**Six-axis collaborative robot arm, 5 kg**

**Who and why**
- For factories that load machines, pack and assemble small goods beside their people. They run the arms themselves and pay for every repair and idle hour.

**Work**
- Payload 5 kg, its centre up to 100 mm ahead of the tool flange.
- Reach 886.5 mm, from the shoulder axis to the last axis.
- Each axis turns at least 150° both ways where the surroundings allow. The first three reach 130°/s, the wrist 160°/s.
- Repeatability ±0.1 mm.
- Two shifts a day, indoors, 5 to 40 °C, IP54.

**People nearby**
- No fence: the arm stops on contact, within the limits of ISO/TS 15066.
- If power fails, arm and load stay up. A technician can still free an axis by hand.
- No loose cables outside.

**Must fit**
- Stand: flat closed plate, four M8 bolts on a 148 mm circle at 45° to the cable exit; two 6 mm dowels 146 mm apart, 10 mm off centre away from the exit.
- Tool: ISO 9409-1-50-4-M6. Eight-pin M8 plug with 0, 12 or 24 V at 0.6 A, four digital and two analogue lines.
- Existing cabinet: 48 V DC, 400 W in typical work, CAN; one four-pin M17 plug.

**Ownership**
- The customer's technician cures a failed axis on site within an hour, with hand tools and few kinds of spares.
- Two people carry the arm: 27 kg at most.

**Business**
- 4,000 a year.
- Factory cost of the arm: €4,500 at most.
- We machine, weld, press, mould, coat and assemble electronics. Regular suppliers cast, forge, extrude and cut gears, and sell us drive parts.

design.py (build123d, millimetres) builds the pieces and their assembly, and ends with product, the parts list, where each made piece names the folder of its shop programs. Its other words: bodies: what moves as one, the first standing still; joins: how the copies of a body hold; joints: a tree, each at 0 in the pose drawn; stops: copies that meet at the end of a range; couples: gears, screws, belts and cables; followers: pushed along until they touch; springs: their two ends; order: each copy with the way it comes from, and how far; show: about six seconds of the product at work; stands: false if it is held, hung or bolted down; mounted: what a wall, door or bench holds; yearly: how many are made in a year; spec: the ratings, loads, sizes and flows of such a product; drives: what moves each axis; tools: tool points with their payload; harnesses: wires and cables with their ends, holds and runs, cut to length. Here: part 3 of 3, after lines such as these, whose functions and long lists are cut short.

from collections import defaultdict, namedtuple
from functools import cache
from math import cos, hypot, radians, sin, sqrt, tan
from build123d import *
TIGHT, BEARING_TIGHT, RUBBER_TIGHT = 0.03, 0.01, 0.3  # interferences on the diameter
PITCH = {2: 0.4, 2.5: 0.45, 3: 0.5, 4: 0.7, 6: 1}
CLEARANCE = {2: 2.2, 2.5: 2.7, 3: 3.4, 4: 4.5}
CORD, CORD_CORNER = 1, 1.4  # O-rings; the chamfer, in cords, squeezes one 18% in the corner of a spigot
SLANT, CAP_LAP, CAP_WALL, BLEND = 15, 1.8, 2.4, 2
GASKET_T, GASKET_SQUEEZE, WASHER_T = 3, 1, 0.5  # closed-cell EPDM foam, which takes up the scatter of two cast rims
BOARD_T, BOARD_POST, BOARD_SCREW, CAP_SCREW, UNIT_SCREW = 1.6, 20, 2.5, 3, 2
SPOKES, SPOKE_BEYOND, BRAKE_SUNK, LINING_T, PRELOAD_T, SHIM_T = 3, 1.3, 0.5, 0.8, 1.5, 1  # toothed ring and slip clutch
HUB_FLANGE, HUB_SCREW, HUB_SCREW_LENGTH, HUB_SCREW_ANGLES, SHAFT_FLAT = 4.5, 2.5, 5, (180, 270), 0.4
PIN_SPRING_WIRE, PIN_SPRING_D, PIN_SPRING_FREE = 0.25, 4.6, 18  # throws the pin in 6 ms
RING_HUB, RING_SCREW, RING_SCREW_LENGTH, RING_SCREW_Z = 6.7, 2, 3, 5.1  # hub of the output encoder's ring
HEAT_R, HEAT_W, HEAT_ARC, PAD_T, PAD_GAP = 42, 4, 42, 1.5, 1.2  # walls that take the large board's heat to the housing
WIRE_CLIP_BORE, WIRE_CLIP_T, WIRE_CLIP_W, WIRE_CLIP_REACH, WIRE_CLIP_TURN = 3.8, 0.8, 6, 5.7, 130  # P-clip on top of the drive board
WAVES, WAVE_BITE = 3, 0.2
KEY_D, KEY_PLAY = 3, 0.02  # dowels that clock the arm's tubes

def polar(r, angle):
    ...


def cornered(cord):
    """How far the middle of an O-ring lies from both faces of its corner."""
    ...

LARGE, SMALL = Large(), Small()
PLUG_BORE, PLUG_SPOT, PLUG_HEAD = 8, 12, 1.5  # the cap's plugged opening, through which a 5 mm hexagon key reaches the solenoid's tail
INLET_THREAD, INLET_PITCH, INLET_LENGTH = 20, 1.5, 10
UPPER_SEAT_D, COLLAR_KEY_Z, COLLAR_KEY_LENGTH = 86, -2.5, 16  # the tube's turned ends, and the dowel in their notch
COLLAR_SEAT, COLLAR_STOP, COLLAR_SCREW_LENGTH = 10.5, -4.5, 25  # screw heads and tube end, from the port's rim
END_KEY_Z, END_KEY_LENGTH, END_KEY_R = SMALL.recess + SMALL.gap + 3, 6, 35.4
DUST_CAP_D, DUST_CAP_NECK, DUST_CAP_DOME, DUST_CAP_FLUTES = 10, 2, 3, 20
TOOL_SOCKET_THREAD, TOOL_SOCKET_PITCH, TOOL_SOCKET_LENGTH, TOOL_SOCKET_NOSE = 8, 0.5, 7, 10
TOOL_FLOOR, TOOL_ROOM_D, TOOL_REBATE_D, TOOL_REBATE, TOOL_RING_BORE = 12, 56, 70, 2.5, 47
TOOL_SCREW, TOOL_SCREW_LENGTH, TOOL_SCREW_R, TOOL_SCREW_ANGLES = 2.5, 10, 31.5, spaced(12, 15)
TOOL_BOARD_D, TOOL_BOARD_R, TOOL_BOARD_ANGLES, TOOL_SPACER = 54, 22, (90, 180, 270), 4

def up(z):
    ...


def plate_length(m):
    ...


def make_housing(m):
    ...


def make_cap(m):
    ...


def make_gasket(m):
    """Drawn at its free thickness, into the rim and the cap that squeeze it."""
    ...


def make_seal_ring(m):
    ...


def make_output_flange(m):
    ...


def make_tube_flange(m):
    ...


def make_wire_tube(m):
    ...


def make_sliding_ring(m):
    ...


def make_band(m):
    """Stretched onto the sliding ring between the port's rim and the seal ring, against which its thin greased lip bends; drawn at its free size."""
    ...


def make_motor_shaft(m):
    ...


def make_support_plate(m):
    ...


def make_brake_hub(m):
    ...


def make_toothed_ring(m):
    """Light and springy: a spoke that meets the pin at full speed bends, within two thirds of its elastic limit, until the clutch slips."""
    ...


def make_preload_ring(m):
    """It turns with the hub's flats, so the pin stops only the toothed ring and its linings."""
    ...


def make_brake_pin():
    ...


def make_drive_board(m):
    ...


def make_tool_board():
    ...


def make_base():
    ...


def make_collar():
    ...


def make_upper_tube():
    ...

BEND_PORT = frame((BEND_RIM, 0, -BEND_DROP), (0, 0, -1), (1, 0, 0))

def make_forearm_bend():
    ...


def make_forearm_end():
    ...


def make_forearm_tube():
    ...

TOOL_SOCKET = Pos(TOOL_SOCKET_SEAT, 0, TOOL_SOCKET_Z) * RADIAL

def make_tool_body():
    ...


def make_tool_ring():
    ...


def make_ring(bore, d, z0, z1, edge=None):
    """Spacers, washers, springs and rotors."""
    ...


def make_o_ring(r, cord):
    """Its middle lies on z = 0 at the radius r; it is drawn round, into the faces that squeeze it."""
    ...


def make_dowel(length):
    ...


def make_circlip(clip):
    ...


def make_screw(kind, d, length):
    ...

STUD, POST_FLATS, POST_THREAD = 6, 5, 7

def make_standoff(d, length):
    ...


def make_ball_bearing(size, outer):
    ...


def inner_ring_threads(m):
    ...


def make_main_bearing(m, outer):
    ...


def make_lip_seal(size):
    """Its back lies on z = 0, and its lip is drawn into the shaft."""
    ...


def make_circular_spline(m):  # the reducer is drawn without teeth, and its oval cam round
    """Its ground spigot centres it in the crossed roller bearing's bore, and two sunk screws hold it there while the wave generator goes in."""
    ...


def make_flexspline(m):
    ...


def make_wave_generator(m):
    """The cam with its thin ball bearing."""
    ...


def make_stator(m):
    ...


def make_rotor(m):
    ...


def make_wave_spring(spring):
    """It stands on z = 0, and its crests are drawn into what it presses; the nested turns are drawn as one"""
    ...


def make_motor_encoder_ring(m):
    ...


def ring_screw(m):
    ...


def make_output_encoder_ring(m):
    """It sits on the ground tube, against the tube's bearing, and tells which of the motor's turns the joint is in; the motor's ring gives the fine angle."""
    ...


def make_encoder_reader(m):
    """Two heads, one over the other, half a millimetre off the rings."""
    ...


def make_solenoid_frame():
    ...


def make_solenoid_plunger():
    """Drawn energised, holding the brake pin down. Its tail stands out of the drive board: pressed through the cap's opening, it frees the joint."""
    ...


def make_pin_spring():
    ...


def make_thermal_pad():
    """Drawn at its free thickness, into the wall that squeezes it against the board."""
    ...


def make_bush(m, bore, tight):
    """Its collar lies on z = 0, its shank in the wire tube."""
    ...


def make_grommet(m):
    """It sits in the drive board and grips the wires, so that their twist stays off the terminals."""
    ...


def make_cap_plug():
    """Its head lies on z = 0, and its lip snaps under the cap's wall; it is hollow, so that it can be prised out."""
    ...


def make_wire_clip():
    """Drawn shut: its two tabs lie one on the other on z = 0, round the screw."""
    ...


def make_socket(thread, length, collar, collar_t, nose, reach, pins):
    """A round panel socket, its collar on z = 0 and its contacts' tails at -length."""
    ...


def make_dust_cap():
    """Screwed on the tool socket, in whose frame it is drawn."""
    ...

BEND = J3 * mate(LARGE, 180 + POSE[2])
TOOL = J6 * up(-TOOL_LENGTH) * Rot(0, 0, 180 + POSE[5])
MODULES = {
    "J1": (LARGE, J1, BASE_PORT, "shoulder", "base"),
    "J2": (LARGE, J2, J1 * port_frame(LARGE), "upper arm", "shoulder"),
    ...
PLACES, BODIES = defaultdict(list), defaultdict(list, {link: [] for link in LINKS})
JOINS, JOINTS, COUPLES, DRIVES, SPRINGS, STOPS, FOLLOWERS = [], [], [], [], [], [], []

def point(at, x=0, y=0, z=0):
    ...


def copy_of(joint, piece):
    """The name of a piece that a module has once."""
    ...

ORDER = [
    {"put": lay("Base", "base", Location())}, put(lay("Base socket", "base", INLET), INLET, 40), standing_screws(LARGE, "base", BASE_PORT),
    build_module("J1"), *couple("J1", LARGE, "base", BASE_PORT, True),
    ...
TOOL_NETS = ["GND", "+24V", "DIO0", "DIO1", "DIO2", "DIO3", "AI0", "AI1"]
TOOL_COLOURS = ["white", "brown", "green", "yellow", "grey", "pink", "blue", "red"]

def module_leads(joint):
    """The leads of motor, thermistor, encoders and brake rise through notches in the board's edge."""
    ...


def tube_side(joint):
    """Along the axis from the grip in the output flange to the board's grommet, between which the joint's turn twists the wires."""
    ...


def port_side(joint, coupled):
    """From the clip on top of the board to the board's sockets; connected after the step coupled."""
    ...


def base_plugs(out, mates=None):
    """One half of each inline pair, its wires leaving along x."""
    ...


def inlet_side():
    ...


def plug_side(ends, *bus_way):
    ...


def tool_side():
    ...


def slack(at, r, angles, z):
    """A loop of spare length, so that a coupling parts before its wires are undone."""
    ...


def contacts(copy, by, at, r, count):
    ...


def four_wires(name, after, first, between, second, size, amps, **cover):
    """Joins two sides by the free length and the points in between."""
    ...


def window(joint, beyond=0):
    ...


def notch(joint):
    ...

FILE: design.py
# Each module leaves the bench with four wires in its tube, their tail hanging from its output. While the coupling is apart, the tail is pushed
# through the next port's window until it shows at the board's notch, and it is drawn up as the coupling closes. Nothing holds it there until it
# is connected and clipped on top of that board, so a module is exchanged with all boards, grips and grommets in place.
# Braid guards the wires where they pass the cast window of a port.
HARNESSES = [
    *(harness for joint in MODULES for harness in module_leads(joint)),
    four_wires("Inlet", "Base socket-1", inlet_side(), [75], plug_side(base_plugs(1), "inlet", 70), 16, 8.5),
    four_wires("Base", copy_of("J1", "drive board"), tube_side("J1"), [120, *slack(Location(), 26, (260, 210, 160), 16)],
               plug_side(base_plugs(-1, "Inlet"), "J1_grip", 125, *slack(Location(), 28, (290, 240, 190), 26)), 16, 8.5),
    four_wires("Shoulder", copy_of("J2", "drive board"), port_side("J1", "@J2"), [75, notch("J1"), window("J1")], tube_side("J2"), 16, 7, cover="braid"),
    four_wires("Upper arm", "@J2", port_side("J2", "@J3"), [425, notch("J2"), window("J2", 2), window("J2", 25), window("J3", 25), window("J3", 2), notch("J3")],
               port_side("J3", "@J3"), 16, 5, cover="braid"),
    four_wires("Forearm", copy_of("J3", "drive board"), tube_side("J3"), [425, point(BEND, 15, 0, -40), point(BEND * BEND_PORT), window("J4", 25), window("J4", 2), notch("J4")],
               port_side("J4", "@J4"), 16, 3, cover="braid"),
    four_wires("Wrist 1", copy_of("J4", "drive board"), tube_side("J4"), [60, window("J5"), notch("J5")], port_side("J5", "@J5"), 20, 2.2, cover="braid"),
    four_wires("Wrist 2", copy_of("J5", "drive board"), tube_side("J5"), [60, window("J6"), notch("J6")], port_side("J6", "@J6"), 20, 1.4, cover="braid"),
    four_wires("Tool", copy_of("J6", "drive board"), tube_side("J6"), [75, *slack(TOOL, 15, (130, 85, 40), 26)], tool_side(), 22, 0.5),
    {"name": "Tool socket", "after": "Tool socket-1",
     "ends": {"board": {"board": "Tool board-1", "ref": "J3", "fitted_in_place": True}, "socket": contacts("Tool socket-1", "solder", TOOL * TOOL_SOCKET * up(-TOOL_SOCKET_LENGTH), 2, 8)},
     "runs": [["board", 23, "socket"]],
     "wires": [[net, f"board.{k}", f"socket.{k}", f"AWG28 {colour} silicone", 0.8 if k < 3 else 0.1] for k, (net, colour) in enumerate(zip(TOOL_NETS, TOOL_COLOURS), 1)]},
]

# ================================================================ Parts list
ORANGE, BLACK, ANODISED = "#f7972e paint", "#2b2b2d paint", "#2b2b2d anodised"


def made(name, material, finish, **more):
    return {name: {"folder": name.lower().replace(" ", "_"), "material": material, "finish": finish, **more}}


def bought(name, sold_as, material, finish, grams, **more):
    return {name: {"bought": sold_as, "material": material, "finish": finish, "grams": grams, **more}}


def thread(male, d, z0, z1, pitch=None, at=(0, 0)):
    return {"male": male, "d": d, "pitch": pitch or PITCH[d], "from": [*at, z0], "to": [*at, z1]}


def standoff(name, d, length):
    return bought(name, f"male-female hexagon standoff M{d} x {length} + {STUD}", "brass", "nickel", round(0.17 * length, 1),
                  threads=[thread(True, d, 0, -STUD), thread(False, d, length, length - POST_THREAD)])


SCREWS = {
    "Cap screw": ("ISO4762", CAP_SCREW, 8), "Board screw": ("ISO4762", BOARD_SCREW, 6), "Foot screw": ("ISO4762", UNIT_SCREW, 5),
    "Collar screw": ("ISO4762", LARGE.screw, COLLAR_SCREW_LENGTH), "Tool ring screw": ("ISO10642", TOOL_SCREW, TOOL_SCREW_LENGTH),
    "Tool board screw": ("ISO4762", BOARD_SCREW, TOOL_SCREW_LENGTH), "Collar position screw": ("ISO4026", LARGE.screw, LARGE.position_length),
    "Wire clip screw": ("ISO4762", BOARD_SCREW, 8), "Hub screw": ("ISO4026", HUB_SCREW, HUB_SCREW_LENGTH), "Encoder ring screw": ("ISO4026", RING_SCREW, RING_SCREW_LENGTH),
    **{f"{m.name} {use} screw": size for m in (LARGE, SMALL) for use, size in {
        "coupling": ("ISO4017", m.screw, m.coupling_length), "position": ("ISO7380" if m is LARGE else "ISO4762", m.screw, m.position_length),
        "bearing": ("ISO4762", m.screw, m.bearing_length), "output": ("ISO4762", m.screw, m.output_length), "plate": ("ISO4762", m.screw, plate_length(m)),
        "cam": ("ISO4762", m.cam_screw, m.cam_length), "spline": ("ISO4762", m.cam_screw, m.cam_length), "tube": ("ISO10642", m.disc_screw, m.disc_length)}.items()},
}


def module_pieces(m, motor, gear, grams):
    n, sized = m.name, "{} x {} x {}".format
    pieces = {
        **made(f"{n} housing", "aluminium A380", ORANGE), **made(f"{n} cap", "aluminium A380", BLACK), **made(f"{n} gasket", "foam", "black rubber"),
        **made(f"{n} seal ring", "aluminium 6061-T6", ANODISED), **made(f"{n} output flange", "steel C45", "blackened steel"),
        **made(f"{n} tube flange", "aluminium 6061-T6", "aluminium"), **made(f"{n} wire tube", "stainless steel 304", "stainless steel"),
        **made(f"{n} sliding ring", "acetal (POM)", "black plastic", flexible=True), **made(f"{n} band", "rubber NBR", "black rubber"),
        **made(f"{n} motor shaft", "alloy steel 42CrMo4", "steel"), **made(f"{n} support plate", "aluminium A380", "aluminium"),
        **made(f"{n} brake hub", "alloy steel 42CrMo4", "blackened steel"), **made(f"{n} toothed ring", "spring steel", "steel"),
        **made(f"{n} preload ring", "sintered steel", "steel"), **made(f"{n} drive board", "FR4", "green"),
        **bought(f"{n} stator", motor, "laminated silicon steel, potted copper", "copper", grams["motor"][0]),
        **bought(f"{n} rotor", motor, "steel ring with neodymium magnets", "nickel", grams["motor"][1]),
        **bought(f"{n} wire grip", f"slit silicone cable bush {m.tube_d - 2} x {m.grip_d}", "silicone", "white plastic", 1),
        **bought(f"{n} board grommet", f"slit silicone grommet {m.tube_d - 2} x {m.grip_d} for a {BOARD_T} mm panel", "silicone", "white plastic", 0.5),
        **bought(f"{n} brake lining", f"torque limiter friction washer {sized(m.sleeve_d + 0.2, m.brake_d, LINING_T)}, organic, dry friction 0.35", "phenolic laminate", "brown plastic", m.brake_d / 100),
        **bought(f"{n} clutch shim", f"shim ring DIN 988 {sized(m.sleeve_d, m.hub_d, SHIM_T)}", "spring steel", "steel", grams["clutch"][0]),
        **bought(f"{n} clutch circlip", f"shaft circlip DIN 471 {m.sleeve_d} x {m.clip.t}, groove {m.clip.groove} x {m.clip.groove_w}", "spring steel", "blackened steel",
                 grams["clutch"][1], flexible=True),
        **bought(f"{n} wire bush", f"nylon edge bush {m.tube_d - 2}", "PA6", "white plastic", 0.3),
        **standoff(f"{n} cap standoff", CAP_SCREW, m.cap_post),
    }
    for part, weight in zip(("circular spline", "flexspline", "wave generator"), grams["gear"]):
        pieces |= bought(f"{n} {part}", gear, "alloy steel", "steel", weight)
    for part, weight in zip(("motor encoder ring", "output encoder ring", "encoder reader"), grams["encoder"]):
        pieces |= bought(f"{n} {part}", f"dual absolute magnetic encoder {m.encoder_d}, two rings and reader, 17 and 19 bit, SPI, 3.3 V",
                         *(("PBT", "black plastic") if part == "encoder reader" else ("steel", "grey steel")), weight)
    pieces[f"{n} output encoder ring"]["threads"] = [{**thread(False, RING_SCREW, 0, 0), "from": point(ring_screw(m), z=0.5), "to": point(ring_screw(m), z=-RING_SCREW_LENGTH)}]
    for part, s, weight in zip(("wave spring", "clutch spring"), (m.bearing_spring, m.clutch_spring), grams["springs"]):
        pieces |= bought(f"{n} {part}", f"nested wave spring {sized(s.bore, s.d, s.t)}, {s.turns} turns, {WAVES} waves, free height {s.free}, {s.newtons} N at {s.fitted} mm",
                         "spring steel", "steel", weight, flexible=True)
    sealed = "sealed thin section ball bearing {}, 2RS, C3, greased for life"
    for part, sold_as, size in (("crossed roller", "crossed roller bearing {}, with seal grooves", m.main_bearing), ("front bearing", sealed, m.front_bearing),
                                ("rear bearing", sealed, m.rear_bearing), ("tube bearing", "shielded thin section ball bearing {}", m.tube_bearing)):
        for side, weight in zip(("outer", "inner"), grams[part]):
            pieces |= bought(f"{n} {part} {side} ring", sold_as.format(sized(*size)), "bearing steel", "ground steel", weight)
    pieces[f"{n} crossed roller inner ring"]["threads"] = [thread(False, size, m.inner_z, m.inner_z + 3 * size, at=polar(r, a))
                                                           for size, r, angles in inner_ring_threads(m) for a in angles]
    for part, size in (("hat", m.hat_cord), ("spline", m.spline_cord), ("housing", m.housing_cord)):
        pieces |= bought(f"{n} {part} O-ring", f"O-ring {size.bore} x {size.cord}, NBR 70", "rubber NBR", "black rubber", round(0.003 * size.bore * size.cord**2, 2))
    for part, size in (("output seal", m.main_seal), ("shaft seal", m.shaft_seal), ("nose seal", m.nose_seal)):
        pieces |= bought(f"{n} {part}", f"radial shaft seal {sized(*size)}, NBR", "rubber NBR", "black rubber", round(size[0] * size[2] / 35))
    return pieces


SOLENOID = "push solenoid 24 V, 3 W continuous, 12 W for 0.1 s, conical pole, 1.2 N at 2.5 mm stroke, with manual override"
PIECES = {
    **made("Base", "aluminium A356", BLACK), **made("Collar", "aluminium 6061-T6", BLACK), **made("Upper arm tube", "aluminium 6061-T6", ORANGE),
    **made("Forearm bend", "aluminium A356", ORANGE), **made("Forearm end", "aluminium 7075-T6", ANODISED), **made("Forearm tube", "aluminium 6061-T6", ORANGE),
    **made("Tool body", "aluminium 6061-T6", ANODISED), **made("Tool ring", "aluminium 6061-T6", ANODISED), **made("Tool board", "FR4", "green"),
    **module_pieces(LARGE, "frameless torque motor 85 x 23, bore 42, 48 V, 2.2 N m, 2600 rpm, 600 W, class F, 10k NTC in the winding",
                    "strain wave reducer, high-torque hat component set 25, 100 to 1, 140 N m average, 369 N m momentary, with seal grooves",
                    {"motor": (500, 280), "gear": (180, 135, 170), "crossed roller": (385, 325), "front bearing": (18, 15), "rear bearing": (12, 10), "encoder": (20, 28, 6),
                     "tube bearing": (2, 1.5), "springs": (3.7, 2), "clutch": (2.6, 1.5)}),
    **module_pieces(SMALL, "frameless torque motor 50 x 14, bore 26, 48 V, 0.42 N m, 3800 rpm, 160 W, class F, 10k NTC in the winding",
                    "strain wave reducer, high-torque hat component set 14, 100 to 1, 14 N m average, 70 N m momentary, with seal grooves",
                    {"motor": (113, 49), "gear": (42, 38, 28), "crossed roller": (115, 115), "front bearing": (4, 3), "rear bearing": (4, 3), "encoder": (10, 13, 4),
                     "tube bearing": (1.1, 0.8), "springs": (0.9, 0.9), "clutch": (1.8, 0.8)}),
    **bought("Solenoid frame", SOLENOID, "zinc steel", "zinc steel", 14), **bought("Solenoid plunger", SOLENOID, "nickel-plated steel", "steel", 2),
    **made("Brake pin", "case-hardening steel 16MnCr5", "ground steel"),
    **bought("Brake pin spring", f"compression spring {PIN_SPRING_WIRE} x {PIN_SPRING_D} x {PIN_SPRING_FREE}, 8 active coils, 0.06 N/mm", "spring steel", "steel", 0.05, flexible=True),
    **bought("Thermal pad", f"thermal gap pad strip 35 x {HEAT_W} x {PAD_T}, 5 W/mK, insulating, self-adhesive", "silicone", "grey plastic", 0.6),
    **standoff("Board standoff", BOARD_SCREW, BOARD_POST), **bought("Tool board spacer", f"spacer sleeve 2.7 x 5 x {TOOL_SPACER}", "brass", "nickel", 0.5),
    **bought("Wire clip", f"nylon P-clip 4 mm, {WIRE_CLIP_W} wide, for an M{BOARD_SCREW} screw", "PA6", "white plastic", 0.2),
    **bought("Cap washer", f"nylon sealing washer 3.1 x 5.5 x {WASHER_T}", "PA6", "black plastic", 0.01),
    **bought("Cap plug", f"silicone blanking plug for a {PLUG_BORE} mm hole in a {CAP_WALL} mm wall", "silicone", "black rubber", 0.4),
    **bought("Collar O-ring", f"O-ring {LARGE.flange_d - 2 * CORD} x {CORD}, NBR 70", "rubber NBR", "black rubber", 0.3),
    **bought("Tool O-ring", f"O-ring {TOOL_REBATE_D - 2 * CORD} x {CORD}, NBR 70", "rubber NBR", "black rubber", 0.2),
    **bought("Base socket", "M17 panel socket, 4 pins, 20 A 60 V, M20 x 1.5 thread, IP67, with potted leads", "brass", "nickel", 35,
             threads=[thread(True, INLET_THREAD, 0, -INLET_LENGTH, INLET_PITCH)]),
    **bought("Tool socket", "M8 panel socket, 8 pins, 1.5 A 30 V, M8 x 0.5 thread, IP67", "brass", "nickel", 5,
             threads=[thread(True, TOOL_SOCKET_THREAD, 0, -TOOL_SOCKET_LENGTH, TOOL_SOCKET_PITCH), thread(True, TOOL_SOCKET_THREAD, 1, TOOL_SOCKET_NOSE, 1)]),
    **bought("Tool socket cap", "knurled protective cap for an M8 connector, M8 x 1 thread", "brass", "nickel", 3.5,
             threads=[thread(False, TOOL_SOCKET_THREAD, DUST_CAP_NECK, TOOL_SOCKET_NOSE, 1)]),
    "Collar dowel": {"bought": f"ISO2338 {KEY_D}x{COLLAR_KEY_LENGTH}"}, "Forearm dowel": {"bought": f"ISO2338 {KEY_D}x{END_KEY_LENGTH}"},
    **{name: {"bought": "{} M{}x{}".format(*size), "finish": "steel" if size[0] == "ISO10642" else "blackened steel"} for name, size in SCREWS.items()},
}

if __name__ == "__main__":
    def copies(name, piece=None):
        return [place * (piece or make_screw(*SCREWS[name])) for place in PLACES[name]]

    assembly = Compound(children=[
        *copies("Base", make_base()),  # Base
        *copies("Base socket", make_socket(INLET_THREAD, INLET_LENGTH, 22, 3, 17, 14, 4)),  # Base socket
        *copies("Collar", make_collar()),  # Collar
        *copies("Upper arm tube", make_upper_tube()),  # Upper arm tube
        *copies("Forearm bend", make_forearm_bend()),  # Forearm bend
        *copies("Forearm end", make_forearm_end()),  # Forearm end
        *copies("Forearm tube", make_forearm_tube()),  # Forearm tube
        *copies("Tool body", make_tool_body()),  # Tool body
        *copies("Tool ring", make_tool_ring()),  # Tool ring
        *copies("Tool board", make_tool_board()),  # Tool board
        *copies("Tool board spacer", make_ring(CLEARANCE[BOARD_SCREW], 5, 0, TOOL_SPACER)),  # Tool board spacer
        *copies("Tool socket", make_socket(TOOL_SOCKET_THREAD, TOOL_SOCKET_LENGTH, 9, 1, 8, TOOL_SOCKET_NOSE, 8)),  # Tool socket
        *copies("Tool socket cap", make_dust_cap()),  # Tool socket cap
        *copies("Large housing", make_housing(LARGE)),  # Large housing
        *copies("Large cap", make_cap(LARGE)),  # Large cap
        *copies("Large gasket", make_gasket(LARGE)),  # Large gasket
        *copies("Large seal ring", make_seal_ring(LARGE)),  # Large seal ring
        *copies("Large output flange", make_output_flange(LARGE)),  # Large output flange
        *copies("Large tube flange", make_tube_flange(LARGE)),  # Large tube flange
        *copies("Large wire tube", make_wire_tube(LARGE)),  # Large wire tube
        *copies("Large sliding ring", make_sliding_ring(LARGE)),  # Large sliding ring
        *copies("Large band", make_band(LARGE)),  # Large band
        *copies("Large motor shaft", make_motor_shaft(LARGE)),  # Large motor shaft
        *copies("Large support plate", make_support_plate(LARGE)),  # Large support plate
        *copies("Large brake hub", make_brake_hub(LARGE)),  # Large brake hub
        *copies("Large toothed ring", make_toothed_ring(LARGE)),  # Large toothed ring
        *copies("Large preload ring", make_preload_ring(LARGE)),  # Large preload ring
        *copies("Large drive board", make_drive_board(LARGE)),  # Large drive board
        *copies("Large stator", make_stator(LARGE)),  # Large stator
        *copies("Large rotor", make_rotor(LARGE)),  # Large rotor
        *copies("Large circular spline", make_circular_spline(LARGE)),  # Large circular spline
        *copies("Large flexspline", make_flexspline(LARGE)),  # Large flexspline
        *copies("Large wave generator", make_wave_generator(LARGE)),  # Large wave generator
        *copies("Large encoder reader", make_encoder_reader(LARGE)),  # Large encoder reader
        *copies("Large crossed roller outer ring", make_main_bearing(LARGE, True)),  # Large crossed roller outer ring
        *copies("Large front bearing outer ring", make_ball_bearing(LARGE.front_bearing, True)),  # Large front bearing outer ring
        *copies("Large rear bearing outer ring", make_ball_bearing(LARGE.rear_bearing, True)),  # Large rear bearing outer ring
        *copies("Large crossed roller inner ring", make_main_bearing(LARGE, False)),  # Large crossed roller inner ring
        *copies("Large front bearing inner ring", make_ball_bearing(LARGE.front_bearing, False)),  # Large front bearing inner ring
        *copies("Large rear bearing inner ring", make_ball_bearing(LARGE.rear_bearing, False)),  # Large rear bearing inner ring
        *copies("Large motor encoder ring", make_motor_encoder_ring(LARGE)),  # Large motor encoder ring
        *copies("Large output encoder ring", make_output_encoder_ring(LARGE)),  # Large output encoder ring
        *copies("Large output seal", make_lip_seal(LARGE.main_seal)),  # Large output seal
        *copies("Large shaft seal", make_lip_seal(LARGE.shaft_seal)),  # Large shaft seal
        *copies("Large nose seal", make_lip_seal(LARGE.nose_seal)),  # Large nose seal
        *copies("Large hat O-ring", make_o_ring(LARGE.hat_cord_r, LARGE.hat_cord.cord)),  # Large hat O-ring
        *copies("Large spline O-ring", make_o_ring(LARGE.spline_cord_r, LARGE.spline_cord.cord)),  # Large spline O-ring
        *copies("Large housing O-ring", make_o_ring(LARGE.housing_cord_r, LARGE.housing_cord.cord)),  # Large housing O-ring
        *copies("Large wave spring", make_wave_spring(LARGE.bearing_spring)),  # Large wave spring
        *copies("Large wire grip", make_bush(LARGE, LARGE.grip_d, RUBBER_TIGHT)),  # Large wire grip
        *copies("Large wire bush", make_bush(LARGE, LARGE.tube_d - 3, TIGHT)),  # Large wire bush
        *copies("Large board grommet", make_grommet(LARGE)),  # Large board grommet
        *copies("Large tube bearing outer ring", make_ball_bearing(LARGE.tube_bearing, True)),  # Large tube bearing outer ring
        *copies("Large tube bearing inner ring", make_ball_bearing(LARGE.tube_bearing, False)),  # Large tube bearing inner ring
        *copies("Large brake lining", make_ring(LARGE.sleeve_d + 0.2, LARGE.brake_d, 0, LINING_T)),  # Large brake lining
        *copies("Large clutch spring", make_wave_spring(LARGE.clutch_spring)),  # Large clutch spring
        *copies("Large clutch shim", make_ring(LARGE.sleeve_d, LARGE.hub_d, 0, SHIM_T)),  # Large clutch shim
        *copies("Large clutch circlip", make_circlip(LARGE.clip)),  # Large clutch circlip
        *copies("Large cap standoff", make_standoff(CAP_SCREW, LARGE.cap_post)),  # Large cap standoff
        *copies("Large coupling screw"),  # Large coupling screw
        *copies("Large position screw"),  # Large position screw
        *copies("Large bearing screw"),  # Large bearing screw
        *copies("Large output screw"),  # Large output screw
        *copies("Large plate screw"),  # Large plate screw
        *copies("Large spline screw"),  # Large spline screw
        *copies("Large cam screw"),  # Large cam screw
        *copies("Large tube screw"),  # Large tube screw
        *copies("Small housing", make_housing(SMALL)),  # Small housing
        *copies("Small cap", make_cap(SMALL)),  # Small cap
        *copies("Small gasket", make_gasket(SMALL)),  # Small gasket
        *copies("Small seal ring", make_seal_ring(SMALL)),  # Small seal ring
        *copies("Small output flange", make_output_flange(SMALL)),  # Small output flange
        *copies("Small tube flange", make_tube_flange(SMALL)),  # Small tube flange
        *copies("Small wire tube", make_wire_tube(SMALL)),  # Small wire tube
        *copies("Small sliding ring", make_sliding_ring(SMALL)),  # Small sliding ring
        *copies("Small band", make_band(SMALL)),  # Small band
        *copies("Small motor shaft", make_motor_shaft(SMALL)),  # Small motor shaft
        *copies("Small support plate", make_support_plate(SMALL)),  # Small support plate
        *copies("Small brake hub", make_brake_hub(SMALL)),  # Small brake hub
        *copies("Small toothed ring", make_toothed_ring(SMALL)),  # Small toothed ring
        *copies("Small preload ring", make_preload_ring(SMALL)),  # Small preload ring
        *copies("Small drive board", make_drive_board(SMALL)),  # Small drive board
        *copies("Small stator", make_stator(SMALL)),  # Small stator
        *copies("Small rotor", make_rotor(SMALL)),  # Small rotor
        *copies("Small circular spline", make_circular_spline(SMALL)),  # Small circular spline
        *copies("Small flexspline", make_flexspline(SMALL)),  # Small flexspline
        *copies("Small wave generator", make_wave_generator(SMALL)),  # Small wave generator
        *copies("Small encoder reader", make_encoder_reader(SMALL)),  # Small encoder reader
        *copies("Small crossed roller outer ring", make_main_bearing(SMALL, True)),  # Small crossed roller outer ring
        *copies("Small front bearing outer ring", make_ball_bearing(SMALL.front_bearing, True)),  # Small front bearing outer ring
        *copies("Small rear bearing outer ring", make_ball_bearing(SMALL.rear_bearing, True)),  # Small rear bearing outer ring
        *copies("Small crossed roller inner ring", make_main_bearing(SMALL, False)),  # Small crossed roller inner ring
        *copies("Small front bearing inner ring", make_ball_bearing(SMALL.front_bearing, False)),  # Small front bearing inner ring
        *copies("Small rear bearing inner ring", make_ball_bearing(SMALL.rear_bearing, False)),  # Small rear bearing inner ring
        *copies("Small motor encoder ring", make_motor_encoder_ring(SMALL)),  # Small motor encoder ring
        *copies("Small output encoder ring", make_output_encoder_ring(SMALL)),  # Small output encoder ring
        *copies("Small output seal", make_lip_seal(SMALL.main_seal)),  # Small output seal
        *copies("Small shaft seal", make_lip_seal(SMALL.shaft_seal)),  # Small shaft seal
        *copies("Small nose seal", make_lip_seal(SMALL.nose_seal)),  # Small nose seal
        *copies("Small hat O-ring", make_o_ring(SMALL.hat_cord_r, SMALL.hat_cord.cord)),  # Small hat O-ring
        *copies("Small spline O-ring", make_o_ring(SMALL.spline_cord_r, SMALL.spline_cord.cord)),  # Small spline O-ring
        *copies("Small housing O-ring", make_o_ring(SMALL.housing_cord_r, SMALL.housing_cord.cord)),  # Small housing O-ring
        *copies("Small wave spring", make_wave_spring(SMALL.bearing_spring)),  # Small wave spring
        *copies("Small wire grip", make_bush(SMALL, SMALL.grip_d, RUBBER_TIGHT)),  # Small wire grip
        *copies("Small wire bush", make_bush(SMALL, SMALL.tube_d - 3, TIGHT)),  # Small wire bush
        *copies("Small board grommet", make_grommet(SMALL)),  # Small board grommet
        *copies("Small tube bearing outer ring", make_ball_bearing(SMALL.tube_bearing, True)),  # Small tube bearing outer ring
        *copies("Small tube bearing inner ring", make_ball_bearing(SMALL.tube_bearing, False)),  # Small tube bearing inner ring
        *copies("Small brake lining", make_ring(SMALL.sleeve_d + 0.2, SMALL.brake_d, 0, LINING_T)),  # Small brake lining
        *copies("Small clutch spring", make_wave_spring(SMALL.clutch_spring)),  # Small clutch spring
        *copies("Small clutch shim", make_ring(SMALL.sleeve_d, SMALL.hub_d, 0, SHIM_T)),  # Small clutch shim
        *copies("Small clutch circlip", make_circlip(SMALL.clip)),  # Small clutch circlip
        *copies("Small cap standoff", make_standoff(CAP_SCREW, SMALL.cap_post)),  # Small cap standoff
        *copies("Small coupling screw"),  # Small coupling screw
        *copies("Small position screw"),  # Small position screw
        *copies("Small bearing screw"),  # Small bearing screw
        *copies("Small output screw"),  # Small output screw
        *copies("Small plate screw"),  # Small plate screw
        *copies("Small spline screw"),  # Small spline screw
        *copies("Small cam screw"),  # Small cam screw
        *copies("Small tube screw"),  # Small tube screw
        *copies("Solenoid frame", make_solenoid_frame()),  # Solenoid frame
        *copies("Solenoid plunger", make_solenoid_plunger()),  # Solenoid plunger
        *copies("Brake pin", make_brake_pin()),  # Brake pin
        *copies("Brake pin spring", make_pin_spring()),  # Brake pin spring
        *copies("Thermal pad", make_thermal_pad()),  # Thermal pad
        *copies("Collar dowel", make_dowel(COLLAR_KEY_LENGTH)),  # Collar dowel
        *copies("Forearm dowel", make_dowel(END_KEY_LENGTH)),  # Forearm dowel
        *copies("Board standoff", make_standoff(BOARD_SCREW, BOARD_POST)),  # Board standoff
        *copies("Wire clip", make_wire_clip()),  # Wire clip
        *copies("Wire clip screw"),  # Wire clip screw
        *copies("Collar O-ring", make_o_ring(LARGE.flange_d / 2 - cornered(CORD), CORD)),  # Collar O-ring
        *copies("Tool O-ring", make_o_ring(TOOL_REBATE_D / 2 - cornered(CORD), CORD)),  # Tool O-ring
        *copies("Cap washer", make_ring(3.1, 5.5, 0, WASHER_T)),  # Cap washer
        *copies("Cap plug", make_cap_plug()),  # Cap plug
        *copies("Cap screw"),  # Cap screw
        *copies("Board screw"),  # Board screw
        *copies("Foot screw"),  # Foot screw
        *copies("Hub screw"),  # Hub screw
        *copies("Encoder ring screw"),  # Encoder ring screw
        *copies("Collar screw"),  # Collar screw
        *copies("Collar position screw"),  # Collar position screw
        *copies("Tool ring screw"),  # Tool ring screw
        *copies("Tool board screw"),  # Tool board screw
    ])

product = {
    "name": "Six-axis collaborative robot arm, 5 kg",
    "yearly": 4000,
    "pieces": PIECES,
    "bodies": dict(BODIES),
    "joins": JOINS,
    "joints": JOINTS,
    "couples": COUPLES,
    "followers": FOLLOWERS,
    "springs": SPRINGS,
    "stops": STOPS,
    "drives": DRIVES,
    "tools": [{"on": "Tool body-1", "at": point(TOOL), "payload_kg": 5}],
    "harnesses": HARNESSES,
    "order": ORDER,
    "stands": False,
    "mounted": ["Base-1"],
    "show": [
        {"move": {"J1": 30, "J2": 50, "J3": -20, "J4": 30, "J5": 43}, "seconds": 1.2},
        {"move": {"J2": 80, "J3": -4, "J4": 76}, "seconds": 0.9},
        {"move": {"J2": 50, "J3": -20, "J4": 30}, "seconds": 0.8},
        {"move": {"J1": -150, "J6": 170}, "seconds": 1.9},
        {"move": {"J2": 90, "J3": -24, "J4": 66}, "seconds": 0.9},
        {"move": {"J1": 0, "J2": 0, "J3": 0, "J4": 0, "J5": 0, "J6": 0}, "seconds": 1.8},
    ],
    "spec": {"grams": 24000, "volts": 48, "watts": 400, "ip": 54, "mates": [["Base-1", "PCD 148"], ["Tool body-1", "PCD 50"]]},
}
